A works that makes small brushless motors in batches needs a robot arm workcell with two pressing fixtures. It must finish and check rotors that are now pressed by hand. Each rotor has a core 30 mm across and 60 mm long on a shaft 8 mm across and 120 mm long. It arrives with the shaft slipped through the core, and a tight land 7 mm long resting on the core's end. Driving the land home takes 0.7 to 1.7 kN. The shaft must then stand 18 mm out at the other end, and this is checked on every rotor. A setter also checks samples for run-out at the cell, inside the fence, with the arm and presses dead.

Rotors come and go on the works' own trays beside the arm. The hall is indoors, with some oil mist. It has 5 bar air, 24 V and 400 V three-phase, and the site provides the fence and control cabinet. Twenty cells a year are wanted. The maker builds special machines. It has general machining, fabrication, finishing and assembly shops, and the usual moulding, foundry, heat-treatment, gear, electronics and catalogue suppliers.

| Need | Target or limit |
|---|---|
| Payload, gripper included | 6 kg |
| Tool flange | ISO 9409-1-40-4-M6 |
| Tray pick-up | 1,300 mm from the arm's centre, 900 mm high |
| Pressing force | 2.5 kN |
| Output | one rotor in 30 s |
| Placing repeatability | ±0.1 mm |
| Sample run-out | readable to 0.02 mm |
| Size at rest, width × depth × height | 1,900 × 2,100 × 1,800 mm |
| Mass without cabinet | 600 kg |
| Arm supply | 200 V three-phase, 1,500 W mean |
| Moving the fixtures | as one unit, on forks 150 × 50 mm |
| Loss of power or air | no rotor dropped, no press falling |

## Design

**What the rotor asks for**

A solid steel rotor weighs about 0.36 kg, so reach and access size the arm more than the work does. The hard cases are 6 kg at full stretch, 2.5 kN through a press that must stay open in front, and a person's fingers near the run-out check.

**Reaching two presses and a tray**

1. *Six axes.* A four-axis arm would keep every rotor upright. Here the rotor stands in the press and lies in the length gauge, so a four-axis arm would need a separate tipping station.
2. *Links of 665 and 640 mm, the second offset by 155.* With the flange down at a pick height of 900, the wrist can reach 1,354 mm from the centre. A tray at 1,300 needs only 1,063, because the fingers reach 237 further. The elbow stays bent.
3. *Presses 884 mm apart, roller motors pointing outward.* This leaves the middle free for the gauge and sets the cell's width.
4. *Two gripper heads, 120° apart.* One can take out a finished rotor while the other holds the next. Springs close the jaws with 60 N and air opens them.

**Turning the arm with its cables inside**

5. *Hollow cycloidal reducers at J1 to J3, with the motors beside the axes.* Motors on the axes would be simpler, but would push the harness outside, where it can snag on the press columns. Strain-wave units keep J4 to J6 small.

| Axis | Ratio | Static need, N m | Rated, N m |
|---|---|---|---|
| J1 | 120 | none | 390 |
| J2 | 160 | 495 | 525 |
| J3 | 120 | 140 | 170 |
| J4 | 70.5 | 13 | 20 |
| J5 | 80 | 13 | 17 |
| J6 | 50 | 7 with 6 kg 119 mm off axis | 7 |

The needs use estimated link masses, with the payload's centre 180 mm beyond the wrist and 119 mm off J6's axis, so √(180² + 119²) = 216 mm from the wrist's centre. For J2: (20×0.28 + 26×0.76 + 11×1.07 + 3×1.34 + 6×1.54) × 9.81 ≈ 495 N m. About J3, the same masses without the lower arm give 140 N m. The J2 motor gives 4.1 × 160 × 0.8 = 525, and its reducer is rated at 600.

6. *Nine M12 screws at 60 mm radius join J2 to the lower arm.* At 20 kN each and a friction of 0.15 they hold 1,620 N m, against a peak of 1,200.
7. *J4 runs in two ball bearings with centres 69 mm apart.* The stretched forearm and load put about 77 N m on them, or 1.1 kN on the rear one. That is light for a 45 mm bore.
8. *Cast aluminium links on a cast-iron base.* The lower arm would need a 52 kg billet, for a link estimated at 20 kg with its reducer parts. Sand casting gives a hollow arm with 7 mm walls, and twenty a year do not justify metal dies.

**Pressing through an open front**

9. *A 100 mm air cylinder.* At 5 bar it gives π/4 × 100² × 0.5 = 3,927 N. An 80 mm bore gives 2,513 N, and 13 N over the target won't cover seal friction. The regulator is set to about 3.2 bar, plus what the seals take, for 2.5 kN at the ram. The head and bridge plates hold the cylinder by its end caps, with four M10 screws each, as flanges of that size would foul the guide rods.
10. *Four columns.* A C-frame is easier to load, but opens on one side under force and tilts the punch. Columns 254 mm apart leave the arm's way clear.
11. *A slide that hangs from the yoke.* It brings down a funnel and an 8.2 mm bore that hold the shaft upright. The punch lands after 27 mm, the ram closes a 43 mm gap, and the last 7 mm drive the land in. The force goes from ram to punch to shaft, so the slide plate carries none of it. A hardened stop sets the 18 mm stand-out, 3 mm before the stroke ends.
12. *A 25 mm bed with a 32 mm loading slot.* Behind the slot a strip 30 mm wide remains. As a simple beam it sees 2,500 × 254 / 4 = 159 N m, or 51 MPa, which S235 carries easily. With the regulator wide open, the cylinder's 3,927 N make it 80 MPa, still far below the steel's 235. Doubled for the notch at the slot's end, the normal load swings it by ±51 MPa, against about ±180 in fatigue for polished steel, and perhaps half that at a laser-cut edge.
13. *A nest with a sill 8 mm above its floor.* The arm lifts the rotor 10 mm and draws it straight out. The nest is 0.4 mm wider than the core.

**Checking without trusting the press**

14. *A length gauge of its own.* The rotor lies in a hardened vee. A 350 N pusher on the shaft seats the core against an anvil, too gently to drive home a land that needs at least 700 N. The probe reads 9 mm for a pressed rotor and 0 for none. An unpressed one starts at 2, but the grip grows with depth, so the pusher can move its land by up to 350/700 × 7 = 3.5 mm, and it reads 2 to 5.5.
15. *Three laser probes round each nest* read the core 26 mm above its lower face.
16. *Run-out on two pairs of 50 mm discs.* They carry the sample by its shaft, and a 0.01 mm dial reads the core. The gear motor could give 50 N m, or 2 kN at the rim. A coupling that slips at 0.4 N m limits this to 16 N. The motor is therefore far stronger than the task.
17. *Hold-to-run, on its own relay.* The rollers turn only when the cell relay has dropped the arm and presses. Both relays sit in the site's cabinet, so this has to be proved there before a setter goes in.

**One table to lift and wire**

18. *A frame of 65 mm square tube with a 15 mm top.* Fork pockets are 165 × 55 mm inside. Cables from the presses and the gauge run down masts to terminal boxes on a rear tray, so signals and 400 V part there.
19. *Sealed plugs on the exposed J1 to J3 motors*, against oil mist.

**Making**

- Base, turret, arm, elbow and forearm: sand-cast with at least 1.2° draft outside and mostly 2.5 to 6 mm left for machining. Both reducer seats of the lower arm are cut in one set-up, so J2 and J3 stay parallel.
- Press, floor and table plates: laser-cut S235, with dowel and bush holes reamed.
- Brackets and laser probe stations: sawn from aluminium stock, and milled where the shape needs it.
- Press tools: turned O1, hardened and ground.
- J1 to J3 pinions: hobbed 16MnCr5, hardened and ground.
- Elbow cover: printed PA12, which needs no mould.
- Pairs such as base and floor plate: screwed together, reamed for their dowels, and kept as sets.
- Bought: servos, reducers, bearings, seals, belts, cylinders, grippers, valves, sensors and sockets.

**Assembly and service**

1. Bolt the J1 reducer to neck and base, and set the base on its floor plate.
2. Add turret, J1 and J2 drives, and lower arm.
3. Build the elbow with its J3 and J4 drives, and bolt it on.
4. On a bench, tilt the wrist motors into the forearm on their bevel case. Add cartridges, wrist and belts, then the J4 shaft with its gear cover and wheel, and join forearm to elbow.
5. Thread and clamp the harness, fit the gripper and its hoses, and close the covers.
6. Weld and paint the table. Stack each press from its base upward, and try the slide before fitting the cylinder.
7. Fit the gauge, wire the table, grease, and set the axis zeros with pins in the mastering holes.

The J2 motor comes off with four screws and two plugs, once the arm is propped.

**Check against the brief**

| Target | Verdict |
|---|---|
| 6 kg payload | To be tested; J2 has only 6% static margin on estimated masses, and J6 none with the load 119 mm off its axis; both sums must be redone with weighed parts, and a shortfall needs a larger J2 motor or J6 reducer |
| Tool flange | Met: four M6 on 40 mm, 50 mm pilot |
| Tray pick-up | Met: wrist needs 1,063 of 1,354 mm |
| 2.5 kN | Met: 3,927 N at 5 bar leaves 1,427 N for seal friction; the land needs at most 1.7 kN |
| 30 s a rotor | To be tested; planned unloading and checking moves total 12.8 s, without tray handling |
| ±0.1 mm | Missed: play in the J4 gears alone can take ±0.09, and the way to close it has to be worked out |
| Run-out to 0.02 mm | Dial reads 0.01; disc and bush error to be tested, as the journals have 0.05 of play; if it shows, they need closer bushes |
| Size | Met: about 1,715 × 1,830 × 1,575 mm |
| 600 kg | To be weighed; estimated 490 to 535 |
| 200 V, 1,500 W mean | Voltage met; mean power to be tested, as motor ratings total 3,750 W |
| Forks | Met: 165 × 55 mm openings |
| Power or air loss | Missed if a press's hose bursts: its check valve sits at the solenoid valve, so the press would fall; the check valves must move to the cylinders' lower ports. Spring grippers, six brakes and the check valves are still to be tested |

**Trade-offs I accept**

- The J4 gears have 0.10 mm of backlash at 70.5 mm radius. At a nest, where the grip is about 122 mm off the forearm's line, that is 0.17 mm. The arm enters each nest by one fixed path, so that each approach comes from the same side. Even so, this play can use up ±0.09 of the ±0.1 mm allowed, so before the arm is released the J4 wheel must be split and sprung to close it; the spring force, the friction it adds, and a way to hold the wheel's halves in line until they mesh behind the gear cover, have to be worked out. The model doesn't have this yet: it shows an unsplit J4 wheel.
- The harness is a wearing part. The worst place is J3, where it twists 122.5° each way from mid-range in 136 mm, or 900° a metre, against the wire's 1,000. How long it lasts at that has to be tested, to set when it is changed.
- The hard stops must hold drive torque. J2's peak of 1,200 N m puts about 17 kN on the nearer pin, as the arm's flank pushes it along a line only some 70 mm off the axis; the pin's bending and its seat in the casting have to be worked out before release. After a full-speed crash, pin and dog are replaced.
- The J6 motor must turn whenever J5 does.

design.py (build123d, millimetres) builds the pieces and their assembly, and ends with product, the parts list, where each made piece names the folder of its shop programs. Part 1 of 6:

FILE: design.py
"""Rotor pressing and checking cell: a six-axis arm, two column presses and a length gauge on a welded table."""

import math
from bisect import bisect
from collections import defaultdict
from contextlib import contextmanager
from functools import cache, wraps
from itertools import accumulate
from types import SimpleNamespace as Sizes

from build123d import *



def polar(r, angle, about=(0, 0)):
    return about[0] + r * math.cos(math.radians(angle)), about[1] + r * math.sin(math.radians(angle))


def ring(d, count, first=0, about=(0, 0)):
    return [polar(d / 2, first + 360 * k / count, about) for k in range(count)]


def corners(a, b, about=(0, 0)):
    return [(about[0] + i * a / 2, about[1] + j * b / 2) for i, j in ((-1, -1), (1, -1), (1, 1), (-1, 1))]


def swung(point, angle):
    return (*polar(point[1], angle + 90, polar(point[0], angle)), *point[2:])


def varied(sizes, **changes):
    return Sizes(**{**vars(sizes), **changes})


# ---- Standards
PITCH = {3: 0.5, 4: 0.7, 5: 0.8, 6: 1, 8: 1.25, 10: 1.5, 12: 1.75, 16: 2}
CLEARANCE = {3: 3.4, 4: 4.5, 5: 5.5, 6: 6.6, 8: 9, 10: 11, 12: 13.5, 16: 18}
CAP_HEAD = {3: 5.5, 4: 7, 5: 8.5, 6: 10, 8: 13, 10: 16, 12: 18, 16: 24}  # ISO 4762
COUNTERBORE = {3: 6.5, 4: 8, 5: 10, 6: 11, 8: 14.5, 10: 18}
BUTTON_HEAD = {3: 5.7, 4: 7.6, 5: 9.5, 6: 10.5, 8: 14}  # ISO 7380
HEX_KEY = {3: 2.5, 4: 3, 5: 4, 6: 5, 8: 6, 10: 8, 12: 10, 16: 14}
BEARINGS = {686: (6, 13, 5), 688: (8, 16, 5), 6009: (45, 75, 16), 6011: (55, 90, 18),
            6807: (35, 47, 7), 6810: (50, 65, 7), 6812: (60, 78, 10)}
CENTRE = [(0, 0)]
DRAFT, STOCK, COVE = 1.2, 2.5, 3  # sand castings: degrees, metal left for machining, radius of inside corners
# Where a machined face runs out into the cast skin and no chamfer mill follows it, the edge is filed by hand before painting, but drawn square
LEAD_IN, SLIP = 0.5, 0.04  # chamfer of seats and spigots; a slip fit's clearance, off the shaft
TIGHT, BONDED = 0.01, 0.02  # a bearing is pressed on its shaft (k5), and slides into its housing (H7) with retaining compound
END_ROOM = 0.5  # beside the outer ring of a wrist shaft's second bearing, which is bonded where the shaft puts it
KEY_PROUD, KEY_PLAY = {5: 2, 6: 2.5}, 0.3  # DIN 6885
KEYWAY_OVER = 0.06  # a keyway that is hardened after broaching is cut to D10; the end screw clamps its pinion against the shaft's shoulder
EDGE_BREAK = 0.4  # chamfer of the cut edges that a hand meets
FLAT = Sizes(shaft=8, at=3.5, length=6)  # under each set screw of the wrist
HOUSING = {number: outside + BONDED for number, (_, outside, _) in BEARINGS.items()}
SHAFT_SEAT = {number: bore + TIGHT for number, (bore, _, _) in BEARINGS.items()}

# ---- Axes of the arm, and its pose
FOOT_Z, SHOULDER_Y, SHOULDER_Z = 20, 150, 460
LOWER_ARM, ELBOW_OFFSET, FOREARM, FLANGE = 665, 155, 640, 95
ELBOW_DOWN, WRIST_DOWN = 35, 55
HUB_X = -126  # where the carriers of J2 and J3 meet the lower arm

# ---- Servo motors: z = 0 is the mounting face, and the shaft points to +z
J1_MOTOR = Sizes(square=114, flange=10, length=137, cap_d=66, cap=27, pilot=95, pcd=130, screw=8,
                 shaft=19, reach=58, key=6, key_from=10, end_screw=True, sockets=(50, 74))
J2_MOTOR = varied(J1_MOTOR, square=110, length=109, cap_d=92, cap=26, reach=25, sockets=(66, 90))
J2_ENCODER = Sizes(d=44, length=24)  # behind the brake, which is in the cap
J3_MOTOR = varied(J1_MOTOR, square=80, flange=8, length=115, cap_d=68, cap=18, pilot=70, pcd=90, screw=6, reach=30, sockets=(46, 70))
J4_MOTOR = varied(J3_MOTOR, length=93, shaft=14, reach=35, key=5, key_from=18, end_screw=False, sockets=(26, 50))
WRIST_MOTOR = varied(J4_MOTOR, square=40, flange=5, length=90, cap_d=36, cap=17, pilot=30, pcd=46, screw=4,
                     shaft=FLAT.shaft, reach=25, key=0, sockets=(18, 38))
SOCKET_BOX = Sizes(width=20, height=10)
TUBE_SEAL, END_BUSH = Sizes(d=35, width=7), Sizes(grip=5, lip=3)

# ---- Cycloidal reducers: z = 0 is the carrier's face, and the input lies toward +z
J2_UNIT = Sizes(carrier=150, body=182, flange=218, flange_from=47, face=61, pilot=170, tube=25, tube_wall=2.5, tube_end=230,
                sun=44, crank_gear=56, gear_width=8, rim=ring(201, 12, 15), rim_screw=8, rim_seat=55, hub_screw=12,
                hub=[polar(60, group + step) for group in (30, 150, 270) for step in (-20, 0, 20)])
J1_UNIT = varied(J2_UNIT, tube=42, tube_wall=2, tube_end=166, sun=56, crank_gear=50)
J3_UNIT = Sizes(carrier=114, body=157, flange=158, flange_from=35, face=41, pilot=124, tube=25, tube_wall=2.5, tube_end=131,
                sun=36, crank_gear=36, gear_width=6, rim=ring(143, 8, 22.5), rim_screw=6, rim_seat=28, hub_screw=8,
                hub=[polar(50, group + step) for group in (0, 180) for step in (-60, -20, 20, 60)])
UNIT_PILOT, UNIT_RECESS = 8, 6
TUBE_START = UNIT_RECESS - END_BUSH.grip

# ---- Strain-wave reducers: z = 0 is the mounting face, and the output lies toward +z
WAVE_17 = Sizes(pilot=48, flange=79, body=63, cup=42, race=54, output=44, bore=10, rim=ring(71, 6), hub=ring(27, 6), dowels=[])
WAVE_14 = Sizes(pilot=40, flange=73, body=56, cup=35, race=48, output=30, bore=0, rim=ring(65, 8, 22.5), hub=ring(23, 6), dowels=ring(23, 1, 30))
WAVE = Sizes(pilot=2, flange=8, body=27, length=29, spigot=1.5, hub=17, set_screw=12.5)

# ---- Gears and belts
J1_GEARS = Sizes(module=1.5, pinion=30, wheel=100, width=12, wheel_z=125, bearing=6810, length=63, well=10)
J2_GEARS = Sizes(module=1.25, pinion=30, wheel=96, width=12, wheel_z=80, bearing=6807, length=29, well=9)
J3_GEARS = Sizes(module=1.25, pinion=36, wheel=92, width=10, wheel_z=60, bearing=6807, length=34, well=9)
J4_GEARS = Sizes(module=1.5, pinion=40, wheel=94, width=14, backlash=0.05)  # each; the pair takes up 0.14 of run-out and centre error
BACKLASH, SHAFT_SHOULDER = 0.08, 6
MITRE = Sizes(module=1, teeth=20, back=20, hub=16, set_screw=15.5, motor=31)
PULLEY = Sizes(teeth=20, d=30.7, flange=36, width=11, x=61.5, belt=9, belt_thick=1.7, pitch=5)  # HTD 5M
BELT_LENGTHS = {"-X": 620, "+X": 600}
TENSIONER = Sizes(d=28, hub=20, throw=4, seat=9, top=20)

# ---- Stops of J1 to J3, just beyond their ranges: a steel pin in a urethane ring
STOP = Sizes(pin=20, seat=25, ring=36, width=25)
DOG = Sizes(foot=80, thick=20, nose=32, bottom=3, top=53, pin=(0, 173), screws=[(-27, 34), (27, 34)], dowels=[(0, 14), (0, 40)])

# ---- Mastering: a gauge pin in each of two links, lined up by a straightedge, sets the axis between them; at J1 one pin passes both
MASTER = Sizes(d=4, depth=6, j1=(10, 132), j1_d=6)

# ---- Base and turret
FLOOR_PLATE = Sizes(width=354, depth=460, anchors=corners(300, 410))
BASE = Sizes(foot=320, foot_thick=18, d=292, height=212, wall=9, deck=137, seat=153, box_width=232, box_top=187, rear=-200,
             bolts=corners(260, 260), dowels=[(-150, 85), (150, -85)], post=(0, -100), earth=(-42, -88))
PANEL = Sizes(width=186, bottom=8, top=187, thick=4, screws=corners(162, 162, (0, 97)), sockets=[(-42, 126), (-42, 59)],
              battery=(45, 107), user=(24, 39), air=[(57, 48), (57, 28)], earth=(-42, 164))
SOCKET = Sizes(width=66, height=40, proud=20, insert=(48, 30), back=12, screws=[(-28.5, 0), (28.5, 0)])
BATTERY = Sizes(cover=90, corner=11, thick=2, window=72, screws=[(0, -40.5), (0, 40.5)], board=(66, 56), board_thick=1.6,
                posts=corners(56, 46), lift=8, pegs=[(-23.25, 14), (23.25, 2)])
NECK = Sizes(d=219, band=55, parting=72, top=90, boss=98, box=116, box_bottom=52, motor_face=132, room=79, motor=(90, -37.5),
             bolts=[polar(96, a) for a in (58, 146, 170, 200, 236, 274)], dowels=[polar(96, 185), polar(92, 44)],
             dog_face=112, tooling=[polar(96, a) for a in (30, 120, 210)])
# The grease goes in low, and vents through the motor box, above the gears
NECK.plugs = [("-X", -NECK.d / 2, (0, 32)), ("+X", NECK.motor[0] + NECK.box / 2, (NECK.motor[1], NECK.top))]
TURRET = Sizes(drum=220, left=-65, parting=-40, right=18, rib=28, web=-34, motor_face=-12, room=-46, roof=-31, foot=18, pad=116,
               post=(0, 62), stops=[(16, 56), (88, 38)], hood=[(-20, -70), (14, -70)], hood_seat=16, plug_x=-51,
               stop_seats=(STOP.seat, 45), well=-14)  # the forward stop's pin sits deeper, under the floor of the rib's well
NECK_Z = FOOT_Z + BASE.seat + J1_UNIT.face
TURRET_Z = NECK_Z + NECK.top
SHOULDER = (SHOULDER_Y, FOOT_Z + SHOULDER_Z - TURRET_Z)
TURRET.motor = (SHOULDER[0] + J2_GEARS.module * (J2_GEARS.pinion + J2_GEARS.wheel) / 2, SHOULDER[1])  # ahead of the axis
HOOD = Sizes(left=-32, right=28, thick=3, radius=3, line=[(-80, TURRET.hood_seat), (-52, TURRET.hood_seat), (-34, 86), (-34, 154), (38, 154)])

# ---- Lower arm. Rows: height above J2, half width, inner face
ARM = Sizes(outer=-163, parting=-140, boss=-172, wall=7, fullness=5, pad=-166, window=(245, 435), window_width=52, post_seat=-110,
            hubs=(220, 180), posts=[(0, 290), (0, 380)], earth=(0, 360), guard_screws=corners(66, 200, (0, 340)),
            tooling=[polar(58, 210), polar(58, 330), (-47, LOWER_ARM), (47, LOWER_ARM)],
            rows=[(15, 96, -76), (70, 92, -71), (130, 82, -70), (215, 69, -72), (320, 60, -81), (410, 56, -92),
                  (490, 58, -95), (530, 62, -101), (575, 70, -110), (650, 80, -112)])
GUARD = Sizes(width=80, thick=3, radius=4, line=[(-193, 157), (ARM.pad, 208), (ARM.pad, 470), (-193, 521)])

# ---- Elbow: y runs along the forearm from J3, z toward the forearm's axis
ELBOW = Sizes(left=-85, parting=-31, right=147, rear=104, front=176, floor=128, room=-53, motor_face=-27, unit_seat=122,
              j3_motor=(0, -80), j4_motor=(100.5, ELBOW_OFFSET), j4=(0, ELBOW_OFFSET), top=246,
              bolts=[(-70, 222), (-18, 238), (80, 215), (136, 192), (138, 102), (50, 60), (-68, 80)], dowels=[(-20, 64), (-45, 232)],
              cover_screws=[(-14, 40), (80, 24), (62, 202)], posts=[(14, 74)], bracket=[(125, 128), (155, 128)],
              valve=[(42, 184), (42, 208)], nipple=(-22, 138), breather=(13, 138), rod=(0, 163), rod_seat=243,
              stops=[(152, 68), (48, 126)], stop_necks=(0, 10),
              plugs=[("-Y", -80, (-60, 0)), ("+Y", 43, (-60, -86))], drains=[(8, 105), (8, 205)], tooling=[(10, 104), (68, 76), (68, 160)])
GEAR_COVER = Sizes(flange=186, front=198, boss=126, screws=ring(108, 6, 30))
J4_SHAFT = Sizes(rear=112, thread=128, wheel=151, bearing=180, flange=212, face=226, bore=32, seat=52, play=0.02, float=1, d=114, pilot=89,
                 screws=ring(101, 6), key=(8, 7, 20))
RETAINER_THICK, HOSE_ROD = 12, 12

# ---- Forearm. Rows: distance from J3, bottom, top, half width, fullness
FORE = Sizes(side=53, gap=38.5, root=542, wall=7, drop=-12, j5_gears=381, j6_gears=391, cover=24, rim=12, left_cheek=56, right_cheek=73,
             lid=57, window=(284, 527), window_half=28, pad=13, lid_screws=[(x, y) for x in (-34, 34) for y in (286, 406, 526)],
             hose_hole=(318, 14), hose_d=20, hose_seat=49, pad_from=435, post=(25, 291),
             flare=[(325, -31, 38, 45), (410, -56, 14, 50), (488, -64, -1, 52), (512, -54, 3, 50)],
             rows=[(222, -57, 57, 57, 2), (262, -57, 57, 56, 2), (310, -55, 54, 52, 2.6), (370, -54, 51, 50, 4),
                   (460, -55, 49, 50, 5), (550, -58, 49, 50, 5)],
             room=[(215, -42, 42, 42, 2), (255, -43, 43, 43, 2), (310, -48, 47, 45, 2.6), (370, -47, 44, 43, 4),
                   (460, -48, 42, 43, 5), (535, -50, 42, 43, 5)])
BEVEL_CASE = Sizes(width=52, height=42, bore=24, ribs=(365, 407), screw_x=19.5, tilt=22)
CASE_SEAT = FORE.drop - BEVEL_CASE.height / 2
CASE_SCREWS = [(hand * BEVEL_CASE.screw_x, BEVEL_CASE.ribs[k]) for hand, k in ((-1, 0), (-1, 1), (1, 1))]
CARTRIDGE = Sizes(d=28, flange=44, end=57, screws=ring(36.5, 3))
WRIST = Sizes(width=72, radius=38, face=54, room=36, web=-17, trunnion=ring(48, 4, 45), lug=(-30, 32))
TOOL_FLANGE = Sizes(d=56, pilot=50, recess=25, screws=ring(40, 4, 45), dowel=[(0, 20)])  # ISO 9409-1-40-4-M6
UNION = Sizes(d=73, start=68, thick=10, spigot=25, port_x=-44, port_y=97, outlets=[(11, 29), (-11, 29)])

# ---- Gripper: z = 0 is the tool flange; each head's x points outward
GRIP = Sizes(heads=(30, 150), plate=15, mount=75, mount_thick=15, mount_width=56, body=45, axis=-34, jaw=(9.5, 17.5), stroke=5, tip=247, grip=237,
             front=-45, mount_screws=[(-18, -17.5), (18, -17.5)], body_screws=[(-18, -45), (18, -45)],
             finger_screws=[(146, -44), (146, -24)], block_screws=[(-42, -33), (42, -33)],
             mount_dowels=[(-8, -17.5), (8, -17.5)], body_dowels=[(-18, -32), (18, -32)], finger_dowels=[(141, 0), (149, 0)],
             pad_screws=[(-18, -55), (18, -55)], bar_screws=[(-18, -89), (18, -89)])

# ---- Table
TABLE = Sizes(y=1060, width=1195, depth=560, height=640, top=15, tube=65, wall=4, tapped_wall=6, legs=(1080, 445), foot=88, foot_thick=15,
              lower_rail=118, pocket=175, pockets=836, screws=corners(400, 445) + [(-540, 110), (540, 110)])
# A tray behind the rear rail carries the terminal boxes and the valves; its front strip is the cables' gutter
TRAY = Sizes(width=1000, depth=260, thick=4, flange=58, gutter=105, screws=(-480, -240, 0, 240, 480), posts=(420, 300), earth=-360)
BOX = Sizes(width=300, depth=150, height=75, x=262, glands=[(x, 55) for x in (-115, 0, 115)] + [(0, 19)], screws=corners(280, 130, (0, 75)))
MOTOR_BOX = varied(BOX, width=80, x=458, glands=[(0, 55), (0, 19)], screws=corners(60, 130, (0, 75))[::2])
ISLAND = varied(BOX, width=200, x=0, glands=[(-84, 55)], screws=corners(180, 130, (0, 75)), pitch=14,
                ports={"left clamps": (-50, 55), "left air": (-18, 55), "gauge pusher": (10, 55), "right air": (30, 22), "right clamps": (70, 22)})
GLAND, PORT = Sizes(d=24, length=20), Sizes(d=13, length=12)
CONTROLS = Sizes(width=60, depth=50, bottom=464, top=624, stop=600, key=552, roll=502, screws=[(-20, 474), (20, 529)], gland=(14, 578))
MAST = Sizes(d=16, height=490, y=171)

# ---- The work. The shaft slides through its core (H7/g6, with retaining compound) until a short land rests on the core
# The press drives in that land, 0.003 to 0.008 tight, with 0.7 to 1.7 kN; the shaft then stands 18 below the core.
ROTOR = Sizes(core=30, core_length=60, shaft=8, length=120, land=7, below=18, newtons=1700, gripped=52, lift=10)

# ---- Presses: z = 0 is the table top
PRESS = Sizes(x=442, y=1020, base=15, plate=25, bed=140, slide=387, yoke=578, head=623, bridge=857, stroke=80, half=145, depth=75,
              columns=corners(254, 50), column=22, rods=[(-89, 0), (89, 0)], rod=16, rod_top=902, hangers=[(-59, 0), (59, 0)],
              collar=665, ram=455, slot=32, stations=(90, 210, 330), cylinder_screws=corners(89, 89), valve_screws=[(-25, 0), (25, 0)],
              screws=[(-62, -112), (62, -112), (55, 232)], dowels=[(-55, 45), (55, -45)], switch_z=586, switch_x=121, switch_angle=5)
TOOL = Sizes(d=72, holder=40, nest=27, cup=24, pilot=40, spigot=3, collar=6, recess=44, shank=26, nose=14, screws=[(-19, 19), (19, 19)],
             dowels=[(-29, -6), (29, -6)], guide=16, side=49, bracket=79, bracket_screws=[(58, -24), (58, 24)],
             sill=ROTOR.lift - 2, notch=ROTOR.lift - 1, flutes=[polar(37, a) for a in (-37, -143)], flute=14, flute_from=20)
STATION = Sizes(inner=147, outer=223, offset=18, flange=76, top=109, foot=8, upright=(36, 56), ledge=162, upright_from=174, upright_top=200,
                holes=[(165, -4), (205, 28)], knob_z=179, pin=196, slots=[(198, 165), (198, 192)], carriage=15, shelf=(181, 201),
                tommy=(161, 191), shelf_pin=(182, 191), probe_z=234, blocks=(117, 150), groove_z=217, handle=(170, 189))
ROLLERS = Sizes(y=162, idler=198, z=635, d=18, shank=15, span=97, plate=15, block=40, tongue=135, pilot=40, spigot=2)
ROLLERS.screws, ROLLERS.dowels = ([(y, ROLLERS.z) for y in pair] for pair in ((95, 117), (84, 128)))
# Two pairs of overlapping discs carry a rotor by its journals. Each pair of numbers: the shoulders of a roller's discs
DISC = Sizes(d=50, rim=4, hub=22, length=12, bore=16, tight=0.02, driven=(-24, 37), idle=(-37, 24))
COUPLING = Sizes(d=26, start=114, middle=134, end=154, screw=120, flat=4, newton_metres=0.4)
ROLLER_BELT = Sizes(seat=13, groove=8, width=6, thick=1)
DIAL = Sizes(x=20, y=120, block=(40, 14, 20), d=40, stem=8, screws=[(-13, 0), (13, 0)])
DIAL.z = ROLLERS.z + round(math.sqrt((DISC.d + ROTOR.shaft) ** 2 - (ROLLERS.idler - ROLLERS.y) ** 2) / 2, 1)  # the axis of a rotor on the discs
ROLLERS.motor_screws = corners(44, 44, (ROLLERS.y, ROLLERS.z))
SIDE_SET = Sizes(x=127, rear=69, plate=8, z=332, tilt=10, holder=25, holder_end=30,
                 box_screws=[(0, 300), (0, 360)], top_screws=[(0, -6), (0, 6)], pivot=(-17, 340))

# ---- Length gauge between the presses: z = 0 is the table top
GAUGE = Sizes(half=119, depth=100, plate=10, post=40, post_x=71, deck=212, side=88, top=450, axis=405, stroke=25,
              screws=[(-108, 30), (108, -30)], switches=(300, 184), anvil=54, shift=12, gap=3, yaw=20)
LAID = GAUGE.anvil - GAUGE.shift  # the core's lower face, as the arm lays it down


# ======== Sketches and features ========
# A side is the way a face looks ("+Z", "-X"); a point on it has the two other coordinates, in the order x, y, z.
# Each feature that a machine cuts is noted with its sizes, so that the programs are worked out from the same numbers.

PIECES, FEATURES, NOTED = {}, {}, []
SKETCH_PLANES = {"X": Plane.YZ, "Y": Plane.XZ, "Z": Plane.XY}


def xyz(side, level, point=(0, 0)):
    a, b = point
    return Vector({"X": (level, a, b), "Y": (a, level, b), "Z": (a, b, level)}[side[-1]])


def sign(side):
    return -1 if side[0] == "-" else 1


def spot(side, level, point=(0, 0)):
    """A frame on a face, with z pointing out of it."""
    return Location(Plane(xyz(side, level, point), x_dir=xyz(side, 0, (1, 0)), z_dir=xyz(side, sign(side))))


def laid(sketch, side, level):
    return Pos(xyz(side, level)) * (SKETCH_PLANES[side[-1]] * sketch)


def note(kind, **sizes):
    NOTED.append(Sizes(kind=kind, **sizes))


def piece(**entry):
    """Lists make_<piece>() under its name, and keeps its solid and its features."""
    def listed(build):
        folder = build.__name__.removeprefix("make_")
        name = folder.replace("_", " ").capitalize()
        PIECES[name] = entry if "bought" in entry else {"folder": folder, **entry}

        @cache
        @wraps(build)
        def make():
            NOTED.clear()
            solid = build()
            FEATURES[name] = list(NOTED)
            return solid
        make.name = name
        return make
    return listed


def made(material, finish):
    return piece(material=material, finish=finish)


def bought(name, finish="steel", **more):
    return piece(bought=name, finish=finish, **more)


def circle(d, *points):
    with BuildSketch() as s, Locations(*(points or CENTRE)):
        Circle(d / 2)
    return s.sketch


def polygon(*points):
    """Corners (a, b), or (a, b, radius) where they are rounded."""
    if sum(p[0] * q[1] - q[0] * p[1] for p, q in zip(points, points[1:] + points[:1])) < 0:
        points = points[::-1]
    with BuildSketch() as s:
        Polygon(*[p[:2] for p in points], align=None)
        for a, b, radius in (p for p in points if len(p) > 2 and p[2]):
            fillet(s.vertices().sort_by_distance((a, b, 0))[0], radius)
    return s.sketch


def rect(a0, a1, b0, b1, radius=0):
    return polygon((a0, b0, radius), (a1, b0, radius), (a1, b1, radius), (a0, b1, radius))


def oblong(a, b, radius=0, about=(0, 0)):
    return polygon(*[(*p, radius) for p in corners(a, b, about)])


def octagon(a, b, cut, about=(0, 0)):
    with BuildSketch() as s:
        with Locations(about):
            Rectangle(a, b)
        chamfer(s.vertices(), cut)
    return s.sketch


def hexagon(across):
    return polygon(*ring(across / math.cos(math.radians(30)), 6))


def hull(*circles):
    """The outline drawn tight round circles (a, b, radius), given anticlockwise. One of negative radius presses it in from outside."""
    pairs = list(zip(circles, circles[1:] + circles[:1]))
    normals = [math.degrees(math.atan2(q[1] - p[1], q[0] - p[0]) - math.acos((p[2] - q[2]) / math.dist(p[:2], q[:2]))) for p, q in pairs]
    with BuildSketch() as s:
        with BuildLine():
            for (p, q), normal, following in zip(pairs, normals, normals[1:] + normals[:1]):
                Line(polar(p[2], normal, p), polar(q[2], normal, q))
                CenterArc(q[:2], abs(q[2]), normal + 180 * (q[2] < 0), (following - normal) % math.copysign(360, q[2]))
        make_face()
    return s.sketch


def blended(sketch, radius):
    """The sketch with its sharp inside corners rounded."""
    face = sketch.face()
    inside = [v for v in face.vertices() if sum(face.is_inside(polar(0.2, 7 + 15 * k, (v.X, v.Y))) for k in range(24)) > 13]
    return Sketch([face.fillet_2d(radius, inside)])


def tooth_angle(teeth, module, r, backlash=BACKLASH):
    """Half the angle, in degrees, that a 20 degree involute tooth spans at radius r."""
    pitch_r, pressure = module * teeth / 2, math.radians(20)
    here = math.acos(min(pitch_r * math.cos(pressure) / r, 1))
    return math.degrees((math.pi * module / 2 - backlash) / (2 * pitch_r) + math.tan(pressure) - pressure - math.tan(here) + here)


def gear_outline(module, teeth, backlash=BACKLASH):
    radii = [module * (teeth / 2 + k) for k in (-1.25, 0, 1)]
    edges = []
    for k in range(teeth):
        up, down, following = ([polar(r, 360 * n / teeth + hand * tooth_angle(teeth, module, r, backlash)) for r in radii]
                               for n, hand in ((k, -1), (k, 1), (k + 1, -1)))
        edges += [Edge.make_three_point_arc(*up), Edge.make_line(up[2], down[2]),
                  Edge.make_three_point_arc(*down[::-1]), Edge.make_line(down[0], following[0])]
    return Sketch([Face(Wire(edges))])


def pad(sketch, axis, start, end, mode=Mode.ADD):
    extrude(laid(sketch, axis, min(start, end)), abs(end - start), dir=xyz(axis, 1), mode=mode)


def hollow(sketch, axis, start, end):
    pad(sketch, axis, start, end, Mode.SUBTRACT)


def revolved(profile, *places, mode=Mode.ADD):
    """A body of revolution through (diameter, z), at each place."""
    solid = Solid.revolve(Face(Wire.make_polygon([(d / 2, 0, z) for d, z in profile])), 360, Axis.Z)
    add([at * solid for at in places] or solid, mode=mode)


def steps(start, *lengths, bore=0):
    """The profile of a stepped shaft: from z = start, each (diameter, to z). The bore is one diameter, or steps of its own."""
    def line(rows):
        return [p for (d, z), before in zip(rows, [start] + [z for _, z in rows]) for p in ((d, before), (d, z))]
    return line(lengths) + line(bore if isinstance(bore, list) else [(bore, lengths[-1][1])])[::-1]


def broken(profile, size=LEAD_IN):
    """The profile with a chamfer on each square outside corner."""
    points, out = [Vector(d / 2, z) for d, z in profile], []
    for before, here, after in zip(points[-1:] + points, points, points[1:] + points[:1]):
        u, v = here - before, after - here
        square = here.X > 0 and u.cross(v).Z > 0 and abs(u.dot(v)) < 1e-6 and min(u.length, v.length) > 2.1 * size
        out += [here - u.normalized() * size, here + v.normalized() * size] if square else [here]
    return [(2 * p.X, p.Y) for p in out]


def drafted(sketch, axis, parting, *ends, edge=0, angle=DRAFT, mode=Mode.ADD):
    """A cast body that narrows from the parting to each end, where its edge may be rounded."""
    for end in ends:
        way, face = xyz(axis, end - parting), laid(sketch, axis, parting).face()
        solid = Solid.extrude_taper(face if face.normal_at().dot(way) > 0 else -face, way, angle)
        add(solid.fillet(edge, solid.faces().sort_by(Axis((0, 0, 0), way))[-1].edges()) if edge else solid, mode=mode)


def coves(part, *middles):
    """Fillets those inside corners of a casting whose middles lie at the points."""
    fillet([min(part.edges(), key=lambda edge: (edge @ 0.5 - Vector(middle)).length) for middle in middles], COVE)


def plate(sketch, start, end, axis="Z"):
    note("plate", sketch=sketch, axis=axis, start=start, end=end)
    pad(sketch, axis, start, end)


def bar(axis, start, end, about=(0, 0), **section):
    """A length of stock: round or tube (d), rect or box (w, h), or hexagon (af)."""
    note("bar", axis=axis, start=start, end=end, about=about, section=section)
    for inset, mode in [(0, Mode.ADD)] + [(section.get("wall"), Mode.SUBTRACT)] * ("wall" in section):
        if "af" in section:
            sketch = hexagon(section["af"])
        elif "d" in section:
            sketch = circle(section["d"] - 2 * inset, about)
        else:
            sketch = oblong(section["w"] - 2 * inset, section["h"] - 2 * inset, max(section.get("r", 0) - inset, 0), about)
        pad(sketch, axis, start, end, mode)


def angle_bar(start, end, heel, legs, wall):
    """A length of stock angle along y. Its legs reach so far from the heel, in x and in z."""
    note("angle", start=start, end=end, heel=heel, legs=legs, wall=wall)
    (x, z), (wide, high) = heel, legs
    pad(rect(x, x + wide, z, z + math.copysign(wall, high)) + rect(x, x + math.copysign(wall, wide), z, z + high), "Y", start, end)


def faced_bar(d, start, end, bore=0, lead=(LEAD_IN, LEAD_IN)):
    """Round bar or tube, faced square and to length on the lathe. Each edge has a lead-in: (deep, long)."""
    note("faced bar", d=d, start=start, end=end, bore=bore, lead=lead)
    deep, long = lead

    def wall(size, mouth):
        return [(mouth, start), (size, start + long), (size, end - long), (mouth, end)]
    revolved(wall(d, d - 2 * deep) + (wall(bore, bore + 2 * deep)[::-1] if bore else [(0, end), (0, start)]))


def folded(line, thick, radius, axis, start, end):
    """A bent strip. The line is one of its faces, seen along the axis; the metal lies to the left of it."""
    note("folded", line=line, thick=thick, radius=radius, axis=axis, start=start, end=end)
    points = [Vector(p) for p in line]
    ways = [(q - p).normalized() for p, q in zip(points, points[1:])]
    near, far = [], []
    for p, u, v in zip(points, ways[:1] + ways, ways + ways[-1:]):
        q, turn = p + Vector(0, 0, 1).cross(u + v) * (thick / (1 + u.dot(v))), round(u.cross(v).Z, 6)
        near.append((p.X, p.Y, turn and radius + thick * (turn > 0)))
        far.append((q.X, q.Y, turn and radius + thick * (turn < 0)))
    pad(polygon(*near, *far[::-1]), axis, start, end)


def turned(profile, edge=LEAD_IN):
    note("turned", profile=broken(profile, edge))
    revolved(broken(profile, edge))


def thread(d, start, end, pitch=None):
    note("thread", d=d, pitch=pitch or PITCH[d], start=start, end=end)


def relief(d, root, start, end):
    note("relief", d=d, root=root, start=start, end=end)
    revolved(steps(start, (d + 0.2, end), bore=root), mode=Mode.SUBTRACT)


def hobbed(module, teeth, start, end, backlash=BACKLASH):
    note("teeth", module=module, teeth=teeth, start=start, end=end, backlash=backlash)
    hollow(circle(module * (teeth + 4)) - gear_outline(module, teeth, backlash), "Z", start, end)


def keyway(width, to, start, end):
    note("keyway", width=width, to=to, start=start, end=end)
    hollow(rect(0, to, -width / 2, width / 2), "Z", start, end)


def pocket(sketch, side, top, floor, kind="pocket"):
    note(kind, sketch=sketch, side=side, top=top, floor=floor)
    hollow(sketch, side, floor, top)


def vee(width, angle, top, start, end):
    """A groove along x in a face that looks up."""
    apex = top - width / 2 / math.tan(math.radians(angle / 2))
    note("vee", side="+Z", width=width, angle=angle, top=top, apex=apex, start=start, end=end)
    hollow(polygon((0, apex), (width / 2, top), (-width / 2, top)), "X", start, end)


def flats(*middles):
    """For the set screws on a wrist shaft."""
    for z in middles:
        pocket(oblong(2 * FLAT.shaft, FLAT.length, 2.8, (0, z)), "+X", FLAT.shaft / 2, FLAT.at)


def faced(sketch, side, level, stock=STOCK + 1):
    """Takes the stock off a face that nothing stands above."""
    pocket(sketch, side, level + sign(side) * stock, level, "face")


def seat(d, side, top, floor, about=(0, 0), fit=True):
    """A round recess. One that locates something has a lead-in."""
    note("seat", d=d, side=side, top=top, floor=floor, about=about, fit=fit)
    mouth = [(d, -LEAD_IN), (d + 2 * LEAD_IN, 0)] if fit else [(d, 0)]
    revolved([(0, -abs(top - floor)), (d, -abs(top - floor)), *mouth, (0, 0)], spot(side, top, about), mode=Mode.SUBTRACT)


def drilled(d, side, level, points, depth, kind="drill", **more):
    note(kind, d=d, side=side, level=level, points=points, depth=depth, **more)
    hollow(circle(d, *points), side, level, level - sign(side) * depth)


def reamed(d, side, level, points, depth, through=False):
    drilled(d, side, level, points, depth, "ream", through=through)


def paired(d, side, level, points, depth, through=False):
    """Dowel holes that are drilled and reamed through this piece and its mate, screwed together. The two then stay a pair."""
    drilled(d, side, level, points, depth, "paired", through=through)


def break_edges(part, side, level, mouth=False, drawn=True):
    """Chamfers the outline of each face at that level; with mouth, its largest opening too. If it isn't drawn, only the program has it."""
    plane, edges = Plane(spot(side, level)), []
    for face in (f for f in part.faces().filter_by(plane) if plane.contains(f.center(), 0.01)):
        for wire, inside in [(face.outer_wire(), False)] + [(w, True) for w in face.inner_wires().sort_by(SortBy.LENGTH)[-1:] if mouth]:
            note("edge break", side=side, level=level, wire=SKETCH_PLANES[side[-1]].to_local_coords(wire), inside=inside)
            edges += wire.edges()
    if drawn:
        chamfer(edges, EDGE_BREAK)


def break_both_sides(part, start, end, axis="Z", **how):
    break_edges(part, "-" + axis, start, **how)
    break_edges(part, "+" + axis, end, **how)


def break_strip_edges(part, thick):
    """Chamfers both skins of a folded strip, along its sides and ends."""
    cut = [face for face in part.faces().filter_by(GeomType.PLANE) if face.edges().sort_by(SortBy.LENGTH)[0].length < 1.1 * thick]
    chamfer([edge for face in cut for edge in face.edges() if edge.length > 1.1 * thick], EDGE_BREAK)


def mastering_hole(side, level, about):
    reamed(MASTER.d, side, level, [about], MASTER.depth)


def tapped(d, side, level, points, depth, through=False, pitch=None, drill=None):
    pitch = pitch or PITCH[d]
    core, drill = round(d - pitch + 0.01, 1), drill or (depth if through else depth + 2.5 * pitch)
    drilled(d, side, level, points, depth, "tap", pitch=pitch, core=core, drill=drill, through=through)
    if drill > depth:
        hollow(circle(core, *points), side, level, level - sign(side) * drill)


def screw_holes(d, side, level, points, depth, sink=0):
    drilled(CLEARANCE[d], side, level, points, depth)
    if sink:
        drilled(COUNTERBORE[d], side, level, points, sink, "counterbore")


def countersunk(d, side, level, points, depth):
    mouth = 2.24 * d  # ISO 10642
    drilled(CLEARANCE[d], side, level, points, depth, countersink=mouth)
    revolved([(0, -mouth / 2), (mouth, 0), (0, 0)], *[spot(side, level, q) for q in points], mode=Mode.SUBTRACT)


def section(x, y0, y1, z0, z1, n, mid):
    """The outline across X at x: y0 to y1 wide at the parting mid, z0 to z1 high. n: 2 an ellipse, 6 nearly square."""
    y, half, edges = (y0 + y1) / 2, (y1 - y0) / 2, []
    for high in (z1 - mid, z0 - mid):
        lean = math.tan(math.radians(1.5)) * abs(high)
        turns = [k * math.pi / 400 for k in range(401)]
        rise = [abs(math.sin(t)) ** (2 / n) if 0 < k < 400 else 0 for k, t in enumerate(turns)]
        fine = [Vector(x, y + (half - lean * r) * math.copysign(abs(math.cos(t)) ** (2 / n), math.cos(t)), mid + high * r) for t, r in zip(turns, rise)]
        run = [0, *accumulate((b - a).length for a, b in zip(fine, fine[1:]))]
        spots = [(bisect(run, s := run[-1] * k / 12) - 1, s) for k in range(1, 12)]
        points = [fine[0], *(fine[i] + (fine[i + 1] - fine[i]) * ((s - run[i]) / (run[i + 1] - run[i])) for i, s in spots), fine[-1]]
        ways = [Vector(0, -lean, way * high).normalized() * (run[-1] / 12) for way in (1, -1)]
        edges.append(Edge.make_spline(points, ways, parameters=list(range(13)), scale=False))
    return Wire(edges)


def lofted(rows, plane, count=20):
    """A smooth body through rows (x, y0, y1, z0, z1, n, mid), lofted at even steps on curves that never overshoot them."""
    gaps = [b[0] - a[0] for a, b in zip(rows, rows[1:])]
    rates = [[(v - u) / h for u, v in zip(a, b)] for a, b, h in zip(rows, rows[1:], gaps)]
    slopes = [rates[0], *([2 * p * q / (p + q) if p * q > 0 else 0 for p, q in zip(a, b)] for a, b in zip(rates, rates[1:])), rates[-1]]
    wires = []
    for i in range(count):
        x = rows[0][0] + i * sum(gaps) / (count - 1)
        k = min(bisect([r[0] for r in rows], x), len(gaps)) - 1
        t, h = (x - rows[k][0]) / gaps[k], gaps[k]
        wires.append(plane * section(*[(1 + 2 * t) * (1 - t) ** 2 * a + t * (1 - t) ** 2 * h * p + t * t * (3 - 2 * t) * b + t * t * (t - 1) * h * q
                                       for a, b, p, q in zip(rows[k], rows[k + 1], slopes[k], slopes[k + 1])]))
    add(Solid.make_loft(wires))


STEEL, SHEET, C45, ALLOY, SHAFTING = "mild steel S235", "steel DC01", "steel C45", "alloy steel 42CrMo4", "hardened shaft steel"
ALUMINIUM, EXTRUDED, CAST_ALUMINIUM = "aluminium 6061-T6", "aluminium 6063-T6", "aluminium A356"
GREEN, MAGENTA, WHITE, BLUE, OLIVE, RED = "#45f083 paint", "#f51ce0 paint", "#f6f8f6 paint", "#5f5fe0 paint", "#4a5208 paint", "#c8201e paint"
CREAM, PINK, ROSE, MINT, LIME, SCARLET = "#ffffcc paint", "#ff9cf5 paint", "#ff62c4 paint", "#a4f5cc paint", "#62f04a paint", "#f53434 paint"


# ======== Castings of the arm: each is a blank, less its core, less what is machined ========

@cache
def base_blank():
    with BuildPart() as p:
        drafted(oblong(BASE.foot, BASE.foot, 12), "Z", -STOCK, BASE.foot_thick, edge=2)
        drafted(circle(BASE.d), "Z", -STOCK, BASE.height, edge=3)
        revolved([(0, 10), (BASE.d + 20, 10), (BASE.d + 16, 19), (BASE.d + 4, 24), (BASE.d - 4, 38), (0, 38)])
        drafted(rect(-BASE.box_width / 2, BASE.box_width / 2, BASE.rear - 6, -60, 12), "Z", -STOCK, BASE.box_top + 2, edge=3)
        drafted(circle(BASE.d + 14) & rect(-110, 110, -170, -70), "Z", BASE.box_top - 5, BASE.height - 7)
        drafted(rect(-9, 9, -182, -140, 3), "Z", BASE.box_top - 5, BASE.height - 6)  # stop lug of J1
        drafted(circle(J1_UNIT.flange + 7), "Z", BASE.height, BASE.seat + 5, edge=4, mode=Mode.SUBTRACT)
        coves(p, *[(hand * x, y, z) for x, y, z in ((114, -88, 110), (63, -139, 189), (116, -130, 18)) for hand in (-1, 1)])  # round the box
    return p.part


@cache
def base_core():
    inside = BASE.d - 2 * BASE.wall
    with BuildPart() as p:
        pad(rect(-103, 103, 14, BASE.box_top - 8, 12), "Y", BASE.rear + 20, -40)
        fillet(p.faces().sort_by(Axis.Y)[0].edges(), COVE)
        revolved([(0, -10), (inside - 24, -10), (inside - 24, 14), (inside, 30), (inside - 8, BASE.height - 15),
                  (inside - 14, BASE.height - 12), (0, BASE.height - 12)])
        revolved([(0, BASE.deck), (inside - 44, BASE.deck), (inside - 32, BASE.deck + 6), (inside - 30, BASE.height - 15), (inside - 22, BASE.height - 11),
                  (0, BASE.height - 11)], mode=Mode.SUBTRACT)
        pad(octagon(166, 156, 17, (0, 96)), "Y", BASE.rear - 12, BASE.rear + 25)
    return p.part


@made("cast iron", GREEN)
def make_base():
    with BuildPart() as p:
        add(base_blank())
        add(base_core(), mode=Mode.SUBTRACT)
        faced(rect(-165, 165, BASE.rear - 10, 165), "-Z", 0)
        faced(rect(-120, 120, -5, BASE.box_top + 5), "-Y", BASE.rear, stock=7)
        seat(J1_UNIT.body + 6, "+Z", BASE.seat + 6, BASE.seat + 3, fit=False)
        seat(J1_UNIT.carrier, "+Z", BASE.seat + 3, BASE.seat)
        seat(70, "+Z", BASE.seat, BASE.deck - 1, fit=False)
        screw_holes(J1_UNIT.hub_screw, "+Z", BASE.seat, J1_UNIT.hub, BASE.seat - BASE.deck)
        screw_holes(16, "-Z", 0, BASE.bolts, BASE.foot_thick)
        paired(10, "+Z", BASE.foot_thick, BASE.dowels, BASE.foot_thick, through=True)
        tapped(8, "-Y", BASE.rear, PANEL.screws, 13)
        tapped(5, "-Z", BASE.deck, [BASE.post, BASE.earth], 10)
        reamed(MASTER.j1_d, "+Z", BASE.height, [MASTER.j1], MASTER.depth)
    return p.part


@cache
def turret_neck_blank():
    with BuildPart() as p:
        drafted(circle(NECK.d), "Z", NECK.parting, -STOCK)
        drafted(circle(NECK.d - 1, (-7, -3)), "Z", NECK.parting, NECK.band)
        drafted(polygon(*[(*c, 20) for c in ring(242, 12, 15, (-5, 0))]), "Z", NECK.parting, NECK.top + STOCK)
        drafted(circle(80), "Z", NECK.parting, NECK.boss)
        drafted(oblong(NECK.box, NECK.box, 10, NECK.motor), "Z", NECK.parting, NECK.box_bottom, NECK.motor_face + STOCK)
        drafted(rect(-DOG.foot / 2 - 3, DOG.foot / 2 + 3, 88, NECK.dog_face + 4, 3), "Z", NECK.parting, 2)
        coves(p, (-100, -43, NECK.band), (-107, -46, NECK.parting), (85, 69, NECK.parting), (94, -55, NECK.box_bottom))
    return p.part


@cache
def turret_neck_core():
    with BuildPart() as p:
        revolved(broken(steps(-10, (J1_UNIT.pilot - 6, NECK.room)), 2))
        revolved(broken(steps(NECK.box_bottom + 7, (J1_MOTOR.pilot - 6, NECK.motor_face + 10)), 3), Pos(NECK.motor))
    return p.part


def sunk_tooling_holes(side, level, points, depth, sink=8):
    """For the screws that hold a casting on the mill; their heads lie below the face that is cut."""
    drilled(16, side, level, points, sink, "tooling", through=False)
    revolved([(0, -sink - 4.8), (16, -sink), (0, -sink)], *[spot(side, level, q) for q in points], mode=Mode.SUBTRACT)  # the drill's point
    drilled(8.5, side, level, points, depth, "tooling")


def motor_screws(motor, about=(0, 0)):
    return ring(motor.pcd, 4, 45, about)


@made(CAST_ALUMINIUM, MAGENTA)
def make_turret_neck():
    with BuildPart() as p:
        add(turret_neck_blank())
        add(turret_neck_core(), mode=Mode.SUBTRACT)
        sunk_tooling_holes("+Z", NECK.top + STOCK, NECK.tooling, NECK.top + 2 * STOCK)
        faced(circle(NECK.d + 4), "-Z", 0)
        seat(J1_UNIT.pilot, "-Z", 0, UNIT_PILOT + 1)
        seat(HOUSING[6810], "-Z", NECK.room, NECK.room + 8)
        seat(59, "-Z", NECK.room + 8, NECK.room + 9.5, fit=False)
        tapped(8, "-Z", 0, J1_UNIT.rim, 16)
        faced(oblong(120, 120, 0, NECK.motor), "+Z", NECK.motor_face)
        pocket(circle(340, (24, -12)) - blended(circle(82) + oblong(118, 118, 11, NECK.motor), 11), "+Z", NECK.top + STOCK + 1, NECK.top)
        seat(J1_MOTOR.pilot, "+Z", NECK.motor_face, NECK.motor_face - 5, NECK.motor)
        seat(55, "+Z", NECK.boss, NECK.boss - 7)
        seat(J1_UNIT.tube + 4, "+Z", NECK.boss - 7, NECK.room + 8, fit=False)
        tapped(8, "+Z", NECK.motor_face, motor_screws(J1_MOTOR, NECK.motor), 18)
        tapped(10, "+Z", NECK.top, NECK.bolts, 20)
        paired(8, "+Z", NECK.top, NECK.dowels, 12)
        for side, level, at in NECK.plugs:
            tapped(8, side, level, [at], 12, pitch=1, drill=32)
        faced(rect(-50, 50, 0, NECK.top + 1), "+Y", NECK.dog_face, stock=6)
        tapped(12, "+Y", NECK.dog_face, DOG.screws, 23)
        reamed(10, "+Y", NECK.dog_face, DOG.dowels, 16)
        break_both_sides(p, 0, NECK.motor_face, drawn=False)
    return p.part


@cache
def turret_blank():
    t, r = TURRET, TURRET.drum / 2
    plan = polygon((t.parting, -109), (16, -107, 10), (28, -96), (28, 26), (74, 28), (74, 84, 15), (40, 103, 20), (t.parting, 109),
                   (-92, 72, 30), (-115, 28, 30), (-115, -28, 30), (-92, -72, 30))
    with BuildPart() as p:
        drafted(rect(-130, 130, -2 * STOCK, t.foot + 1), "X", t.parting, -120, 80)
        pad(plan, "Z", -10, 30, Mode.INTERSECT)
        drafted(hull((*SHOULDER, r + 1), (SHOULDER_Y - r + 4, 10, 5), (92, 10, 5)), "X", t.parting, t.left - STOCK)
        drafted(hull((*SHOULDER, r + 1), (SHOULDER_Y - r + 4, 10, 5), (92, 10, 5)), "X", t.parting, t.right, edge=3)
        drafted(polygon((-64, 8), (50, 8), (50, SHOULDER[1]), (36, SHOULDER[1]), (-18, 92, 30)), "X", t.parting, t.left + 2, t.web)
        drafted(hull((*t.stops[0], 20), (56, t.stops[0][1], 20)), "X", t.parting, t.left - STOCK)  # boss of the rear stop
        drafted(polygon((35, 8), (84, 8), (84, 50, 10), (58, 100, 40), (54, 148), (35, 148)), "X", t.web - 1, t.rib, edge=3)
        drafted(hull((58, 40, 13), (104, 38, 11), (51, 72, 7)), "X", t.rib + 1, t.well, edge=3, angle=2, mode=Mode.SUBTRACT)
        drafted(blended(circle(178, SHOULDER) + oblong(t.pad + 10, t.pad + 10, 10, t.motor), 8), "X", t.rib + 1, t.motor_face + STOCK,
                edge=COVE, angle=2, mode=Mode.SUBTRACT)
        drafted(oblong(t.pad, t.pad, 10, t.motor), "X", t.parting, t.motor_face + STOCK)
        drafted(circle(J2_UNIT.pilot - 6, SHOULDER), "X", t.left - STOCK, t.parting - 1, edge=3, angle=2, mode=Mode.SUBTRACT)
        coves(p, (t.left + 2, 39, 116), (t.left + 2, -9, t.foot), (t.web, 35, 83), (t.right, 67, 80), (-4, 36, t.foot))  # web and rib
    return p.part


@made(CAST_ALUMINIUM, MAGENTA)
def make_turret():
    t = TURRET
    with BuildPart() as p:
        add(turret_blank())
        faced(rect(-120, 80, -115, 115), "-Z", 0, stock=6)
        pocket(hull((0, 0, 43), (30, -16, 43)), "-Z", 0, NECK.boss - NECK.top + 2)
        seat(60, "-Z", NECK.boss - NECK.top + 2, t.foot + 2, fit=False)
        paired(8, "+Z", t.foot + 1, NECK.dowels, t.foot + 1, through=True)
        screw_holes(10, "-Z", 0, NECK.bolts, t.foot + 1)
        drilled(COUNTERBORE[10], "+Z", t.foot + 1, NECK.bolts, 11, "counterbore")
        seat(J2_UNIT.flange + 8, "-X", t.left - STOCK - 1, t.left, SHOULDER, fit=False)
        seat(J2_UNIT.pilot, "-X", t.left, t.room, SHOULDER)
        seat(J2_GEARS.module * J2_GEARS.wheel + 10, "-X", t.parting - 1, t.roof, SHOULDER, fit=False)
        seat(HOUSING[6807], "-X", t.roof, t.roof + 8, SHOULDER)
        seat(42, "-X", t.roof + 8, t.roof + 9.5, SHOULDER, fit=False)
        seat(J2_UNIT.tube + 4, "-X", t.roof + 9.5, t.motor_face - 6, SHOULDER, fit=False)
        tapped(8, "-X", t.left, [(SHOULDER[0] + a, SHOULDER[1] + b) for a, b in J2_UNIT.rim], 16)
        for at, depth in zip(t.stops, t.stop_seats):
            reamed(STOP.pin, "-X", t.left - STOCK, [at], depth)
        pocket(rect(SHOULDER[0] - 30, t.motor[0] + t.pad / 2 + 12, SHOULDER[1] - t.pad / 2, SHOULDER[1] + t.pad / 2, 11), "+X",
               t.motor_face + STOCK + 1, t.motor_face)
        seat(TUBE_SEAL.d, "+X", t.motor_face, t.motor_face - TUBE_SEAL.width, SHOULDER)
        seat(J2_MOTOR.pilot, "+X", t.motor_face, t.motor_face - 4, t.motor)
        seat(44, "+X", t.motor_face - 4, t.room - 3, t.motor, fit=False)
        tapped(8, "+X", t.motor_face, motor_screws(J2_MOTOR, t.motor), 18)
        tapped(5, "+X", t.web, [t.post], 10)
        tapped(8, "+Y", t.motor[0] + t.pad / 2, [(t.roof, SHOULDER[1])], 12, pitch=1, drill=38)
        tapped(8, "+Z", SHOULDER[1] + t.drum / 2 + 1, [(t.plug_x, SHOULDER[0])], 12, pitch=1, drill=28)
        pocket(rect(HOOD.left - 1, HOOD.right + 22, -95, -40, 11), "+Z", t.foot + 2, t.hood_seat)
        tapped(5, "+Z", t.hood_seat, t.hood, 9)
        mastering_hole("+Y", SHOULDER[0] + t.drum / 2 + 1, (t.left + 4.5, SHOULDER[1]))
        break_edges(p, "-Z", 0)
    return p.part


ALONG_ARM = Plane((0, 0, 0), x_dir=(0, 0, 1), z_dir=(1, 0, 0))
ARM_HUBS = [spot("+X", 0), spot("+X", 0, (0, LOWER_ARM))]


def arm_window(more=0):
    return rect(-ARM.window_width / 2 - more, ARM.window_width / 2 + more, ARM.window[0] - more, ARM.window[1] + more, 14)

@cache
def lower_arm_blank():
    with BuildPart() as p:
        lofted([(z, -half, half, ARM.outer, inner, ARM.fullness, ARM.parting) for z, half, inner in ARM.rows], ALONG_ARM)
        for at, boss, shoulder, d, inner in zip(ARM_HUBS, (144, 118), (184, 160), ARM.hubs, (-92, -109)):
            revolved([(0, ARM.boss - STOCK), (boss, ARM.boss - STOCK), (boss + 4, ARM.outer - 2), (shoulder, ARM.outer - 1.5),
                      (d, ARM.parting), (d - 2.5, inner), (0, inner)], at)
        drafted(arm_window(16), "X", ARM.outer + 8, ARM.pad - STOCK)
        revolved([(0, HUB_X + 5), (186, HUB_X + 5), (188, -94), (226, -94), (230, -60), (0, -60)], ARM_HUBS[0], mode=Mode.SUBTRACT)
        revolved([(0, HUB_X + 5), (163, HUB_X + 5), (166, -90), (0, -90)], ARM_HUBS[1], mode=Mode.SUBTRACT)
        hollow(polygon((-108, LOWER_ARM - 4), (-132, LOWER_ARM + 96), (-100, LOWER_ARM + 96)), "Y", -100, 100)
        coves(p, (ARM.outer, 42, 340), (ARM.outer - 2, -61, LOWER_ARM), (ARM.outer - 2, -74, 0))  # pad and bosses
    return p.part


@cache
def lower_arm_core():
    back, wall = ARM.outer + ARM.wall, ARM.wall
    rows = [(120, *ARM.rows[2][1:]), *ARM.rows[3:-1]]
    with BuildPart() as p:
        lofted([(z, wall - half, half - wall, back, inner - wall, ARM.fullness, ARM.parting) for z, half, inner in rows], ALONG_ARM)
        pad(rect(back + 1, HUB_X - 6, -24, 24, 5), "Z", 0, 135)
        pad(rect(back + 1, HUB_X - 6, -17, 17, 4), "Z", 560, LOWER_ARM)
        pad(polygon((-40, 560), (40, 560), (32, 586), (12, 612), (-12, 612), (-32, 586)), "X", back + 1, HUB_X - 2)
        revolved(broken(steps(back - 1, (72, HUB_X + 10)), 3), *ARM_HUBS)
        pad(arm_window(), "X", ARM.pad - 10, back + 8)
        hollow(circle(22, ARM.posts[0]), "X", ARM.post_seat, -60)
        hollow(hull((*ARM.earth, 11), (*ARM.posts[1], 11)), "X", ARM.post_seat, -60)
    return p.part


@made(CAST_ALUMINIUM, WHITE)
def make_lower_arm():
    with BuildPart() as p:
        add(lower_arm_blank())
        add(lower_arm_core(), mode=Mode.SUBTRACT)
        sunk_tooling_holes("+X", HUB_X + 5, ARM.tooling, 30, sink=11)
        sunk_tooling_holes("-X", ARM.boss - STOCK, ARM.tooling, 30)
        for unit, z in ((J2_UNIT, 0), (J3_UNIT, LOWER_ARM)):
            faced(circle(unit.carrier + 10, (0, z)), "-X", ARM.boss)
            seat(unit.body + 3, "+X", HUB_X + 6, HUB_X + 3, (0, z), fit=False)
            seat(unit.carrier, "+X", HUB_X + 3, HUB_X, (0, z))
            screw_holes(unit.hub_screw, "+X", HUB_X, [(a, z + b) for a, b in unit.hub], HUB_X - ARM.boss)
        faced(arm_window(18), "-X", ARM.pad)
        tapped(5, "-X", ARM.pad, ARM.guard_screws, 9, drill=16)
        tapped(5, "-X", ARM.post_seat, ARM.posts + [ARM.earth], 10)
        mastering_hole("+Y", ARM.hubs[0] / 2, (-100, 0))
        mastering_hole("-Y", -ARM.hubs[1] / 2, (-116, LOWER_ARM))
        for level in (ARM.boss, ARM.pad):
            break_edges(p, "-X", level, mouth=True)
    return p.part


def gear_case_outline(left):
    e = ELBOW
    return polygon((left, 49, 8), (e.parting, 47), (e.right, 51, 40), (e.right, 201, 10), (30, e.top - 2, 50), (e.parting, e.top), (left, e.top - 2, 8))


def gear_room_outline():
    return hull((*ELBOW.j4, 75), (92, 102, 34), (*ELBOW.j4_motor, 41))


@cache
def elbow_housing_blank():
    e, left = ELBOW, ELBOW.left - STOCK
    with BuildPart() as p:
        drafted(rect(e.rear - 6, e.front + 6, 30, 260), "X", e.parting, left - 5, e.right + 5)
        pad(gear_case_outline(left), "Y", 90, 190, Mode.INTERSECT)
        drafted(circle(J3_UNIT.flange + 2), "X", e.parting, left)
        drafted(polygon((-72, 10), (62, -42), (170, 56), (170, 238), (104, 238), (52, 218, 20), (-42, 112, 30)), "X", e.parting, left + 2, edge=3)
        drafted(oblong(86, 86, 8, e.j3_motor), "X", e.parting, left + 3, e.motor_face + STOCK)
        drafted(circle(J3_UNIT.pilot - 6), "X", left, e.room - STOCK, edge=3, angle=2, mode=Mode.SUBTRACT)
        drafted(polygon((-18, 98, 10), (88, 42, 12), (88, 212, 10)), "X", left, e.parting - 18, edge=4, angle=3, mode=Mode.SUBTRACT)
        drafted(circle(STOP.ring + 2, e.stops[1]), "X", e.parting, left)  # boss of the upper stop
        coves(p, (e.parting, 129, 47), (-55, 160, 48))  # under the gear case
    return p.part


@cache
def elbow_housing_core():
    with BuildPart() as p:
        pad(gear_room_outline(), "Y", ELBOW.floor, ELBOW.front + 12)
        fillet(p.faces().sort_by(Axis.Y)[0].edges(), 3)
    return p.part


@made(CAST_ALUMINIUM, BLUE)
def make_elbow_housing():
    e = ELBOW
    with BuildPart() as p:
        add(elbow_housing_blank())
        add(elbow_housing_core(), mode=Mode.SUBTRACT)
        drilled(8.5, "-X", e.parting - 18, e.tooling, 18, "tooling")
        # J4 gear room
        faced(rect(-92, e.right + 4, 44, e.top + 4), "+Y", e.front, stock=7)
        seat(HOUSING[6009], "+Y", e.floor, J4_SHAFT.rear - J4_SHAFT.float, e.j4)  # this bearing floats; the front one locates the shaft
        seat(66, "+Y", J4_SHAFT.rear - J4_SHAFT.float, e.rear - 7, e.j4, fit=False)
        seat(WAVE_17.flange + 1.5, "+Y", e.floor + 3, e.unit_seat, e.j4_motor, fit=False)
        seat(WAVE_17.pilot, "+Y", e.unit_seat, e.rear, e.j4_motor)
        tapped(4, "+Y", e.unit_seat, [(e.j4_motor[0] + a, e.j4_motor[1] + b) for a, b in WAVE_17.rim], 9.5)
        tapped(6, "+Y", e.front, e.bolts, 13)
        paired(6, "+Y", e.front, e.dowels, 10)
        pocket(rect(27, e.right + 22, 100, 228, 11), "-Y", e.rear - 6, e.rear)
        seat(J4_MOTOR.pilot, "-Y", e.rear, e.rear + 4, e.j4_motor)
        tapped(6, "-Y", e.rear, motor_screws(J4_MOTOR, e.j4_motor), 14)
        tapped(4, "-Y", e.rear, e.valve, 10)
        # J3 gear room
        seat(J3_UNIT.flange + 6, "-X", e.left - STOCK - 1, e.left, fit=False)
        seat(J3_UNIT.pilot, "-X", e.left, e.room)
        seat(HOUSING[6807], "-X", e.room, e.room + 8)
        seat(42, "-X", e.room + 8, e.room + 9.5, fit=False)
        seat(J3_UNIT.tube + 4, "-X", e.room + 9.5, e.parting - 6, fit=False)
        tapped(6, "-X", e.left, J3_UNIT.rim, 14)
        reamed(STOP.pin, "-X", e.left - STOCK, e.stops, STOP.seat)
        seat(35, "+X", e.parting, e.parting - 7)
        pocket(oblong(92, 92, 11, e.j3_motor), "+X", e.motor_face + STOCK + 1, e.motor_face)
        seat(J3_MOTOR.pilot, "+X", e.motor_face, e.motor_face - 3.5, e.j3_motor)
        seat(50, "+X", e.motor_face - 3.5, -70, e.j3_motor, fit=False)
        tapped(6, "+X", e.motor_face, motor_screws(J3_MOTOR, e.j3_motor), 14)
        # Cover, fittings and grease ports
        tapped(5, "+X", e.parting, e.cover_screws + e.posts, 11)
        tapped(5, "+X", e.right, e.bracket, 10)
        tapped(8, "+Z", e.top, [e.nipple, e.breather], 12, pitch=1, drill=24)
        reamed(HOSE_ROD, "+Z", e.top, [e.rod], e.top - e.rod_seat)
        tapped(8, "+Z", e.rod_seat, [e.rod], 14, through=True)
        for side, level, about in e.plugs:
            tapped(8, side, level, [about], 14, pitch=1, drill=22)
        tapped(8, "-Y", e.rear - 6, e.drains, 14, pitch=1, drill=32)
        mastering_hole("-Y", -J3_UNIT.flange / 2 - 1, (e.left + 6, 0))
    return p.part


@cache
def gear_cover_blank():
    with BuildPart() as p:
        drafted(gear_case_outline(ELBOW.left - STOCK), "Y", ELBOW.front - STOCK, GEAR_COVER.flange)
        revolved([(0, ELBOW.front), (GEAR_COVER.boss + 24, ELBOW.front), (GEAR_COVER.boss + 18, GEAR_COVER.flange + 1),
                  (GEAR_COVER.boss, GEAR_COVER.front + STOCK), (0, GEAR_COVER.front + STOCK)], spot("+Y", 0, ELBOW.j4))
        drafted(circle(78, ELBOW.j4), "Y", GEAR_COVER.front + STOCK, ELBOW.front - STOCK, angle=2, mode=Mode.SUBTRACT)
    return p.part
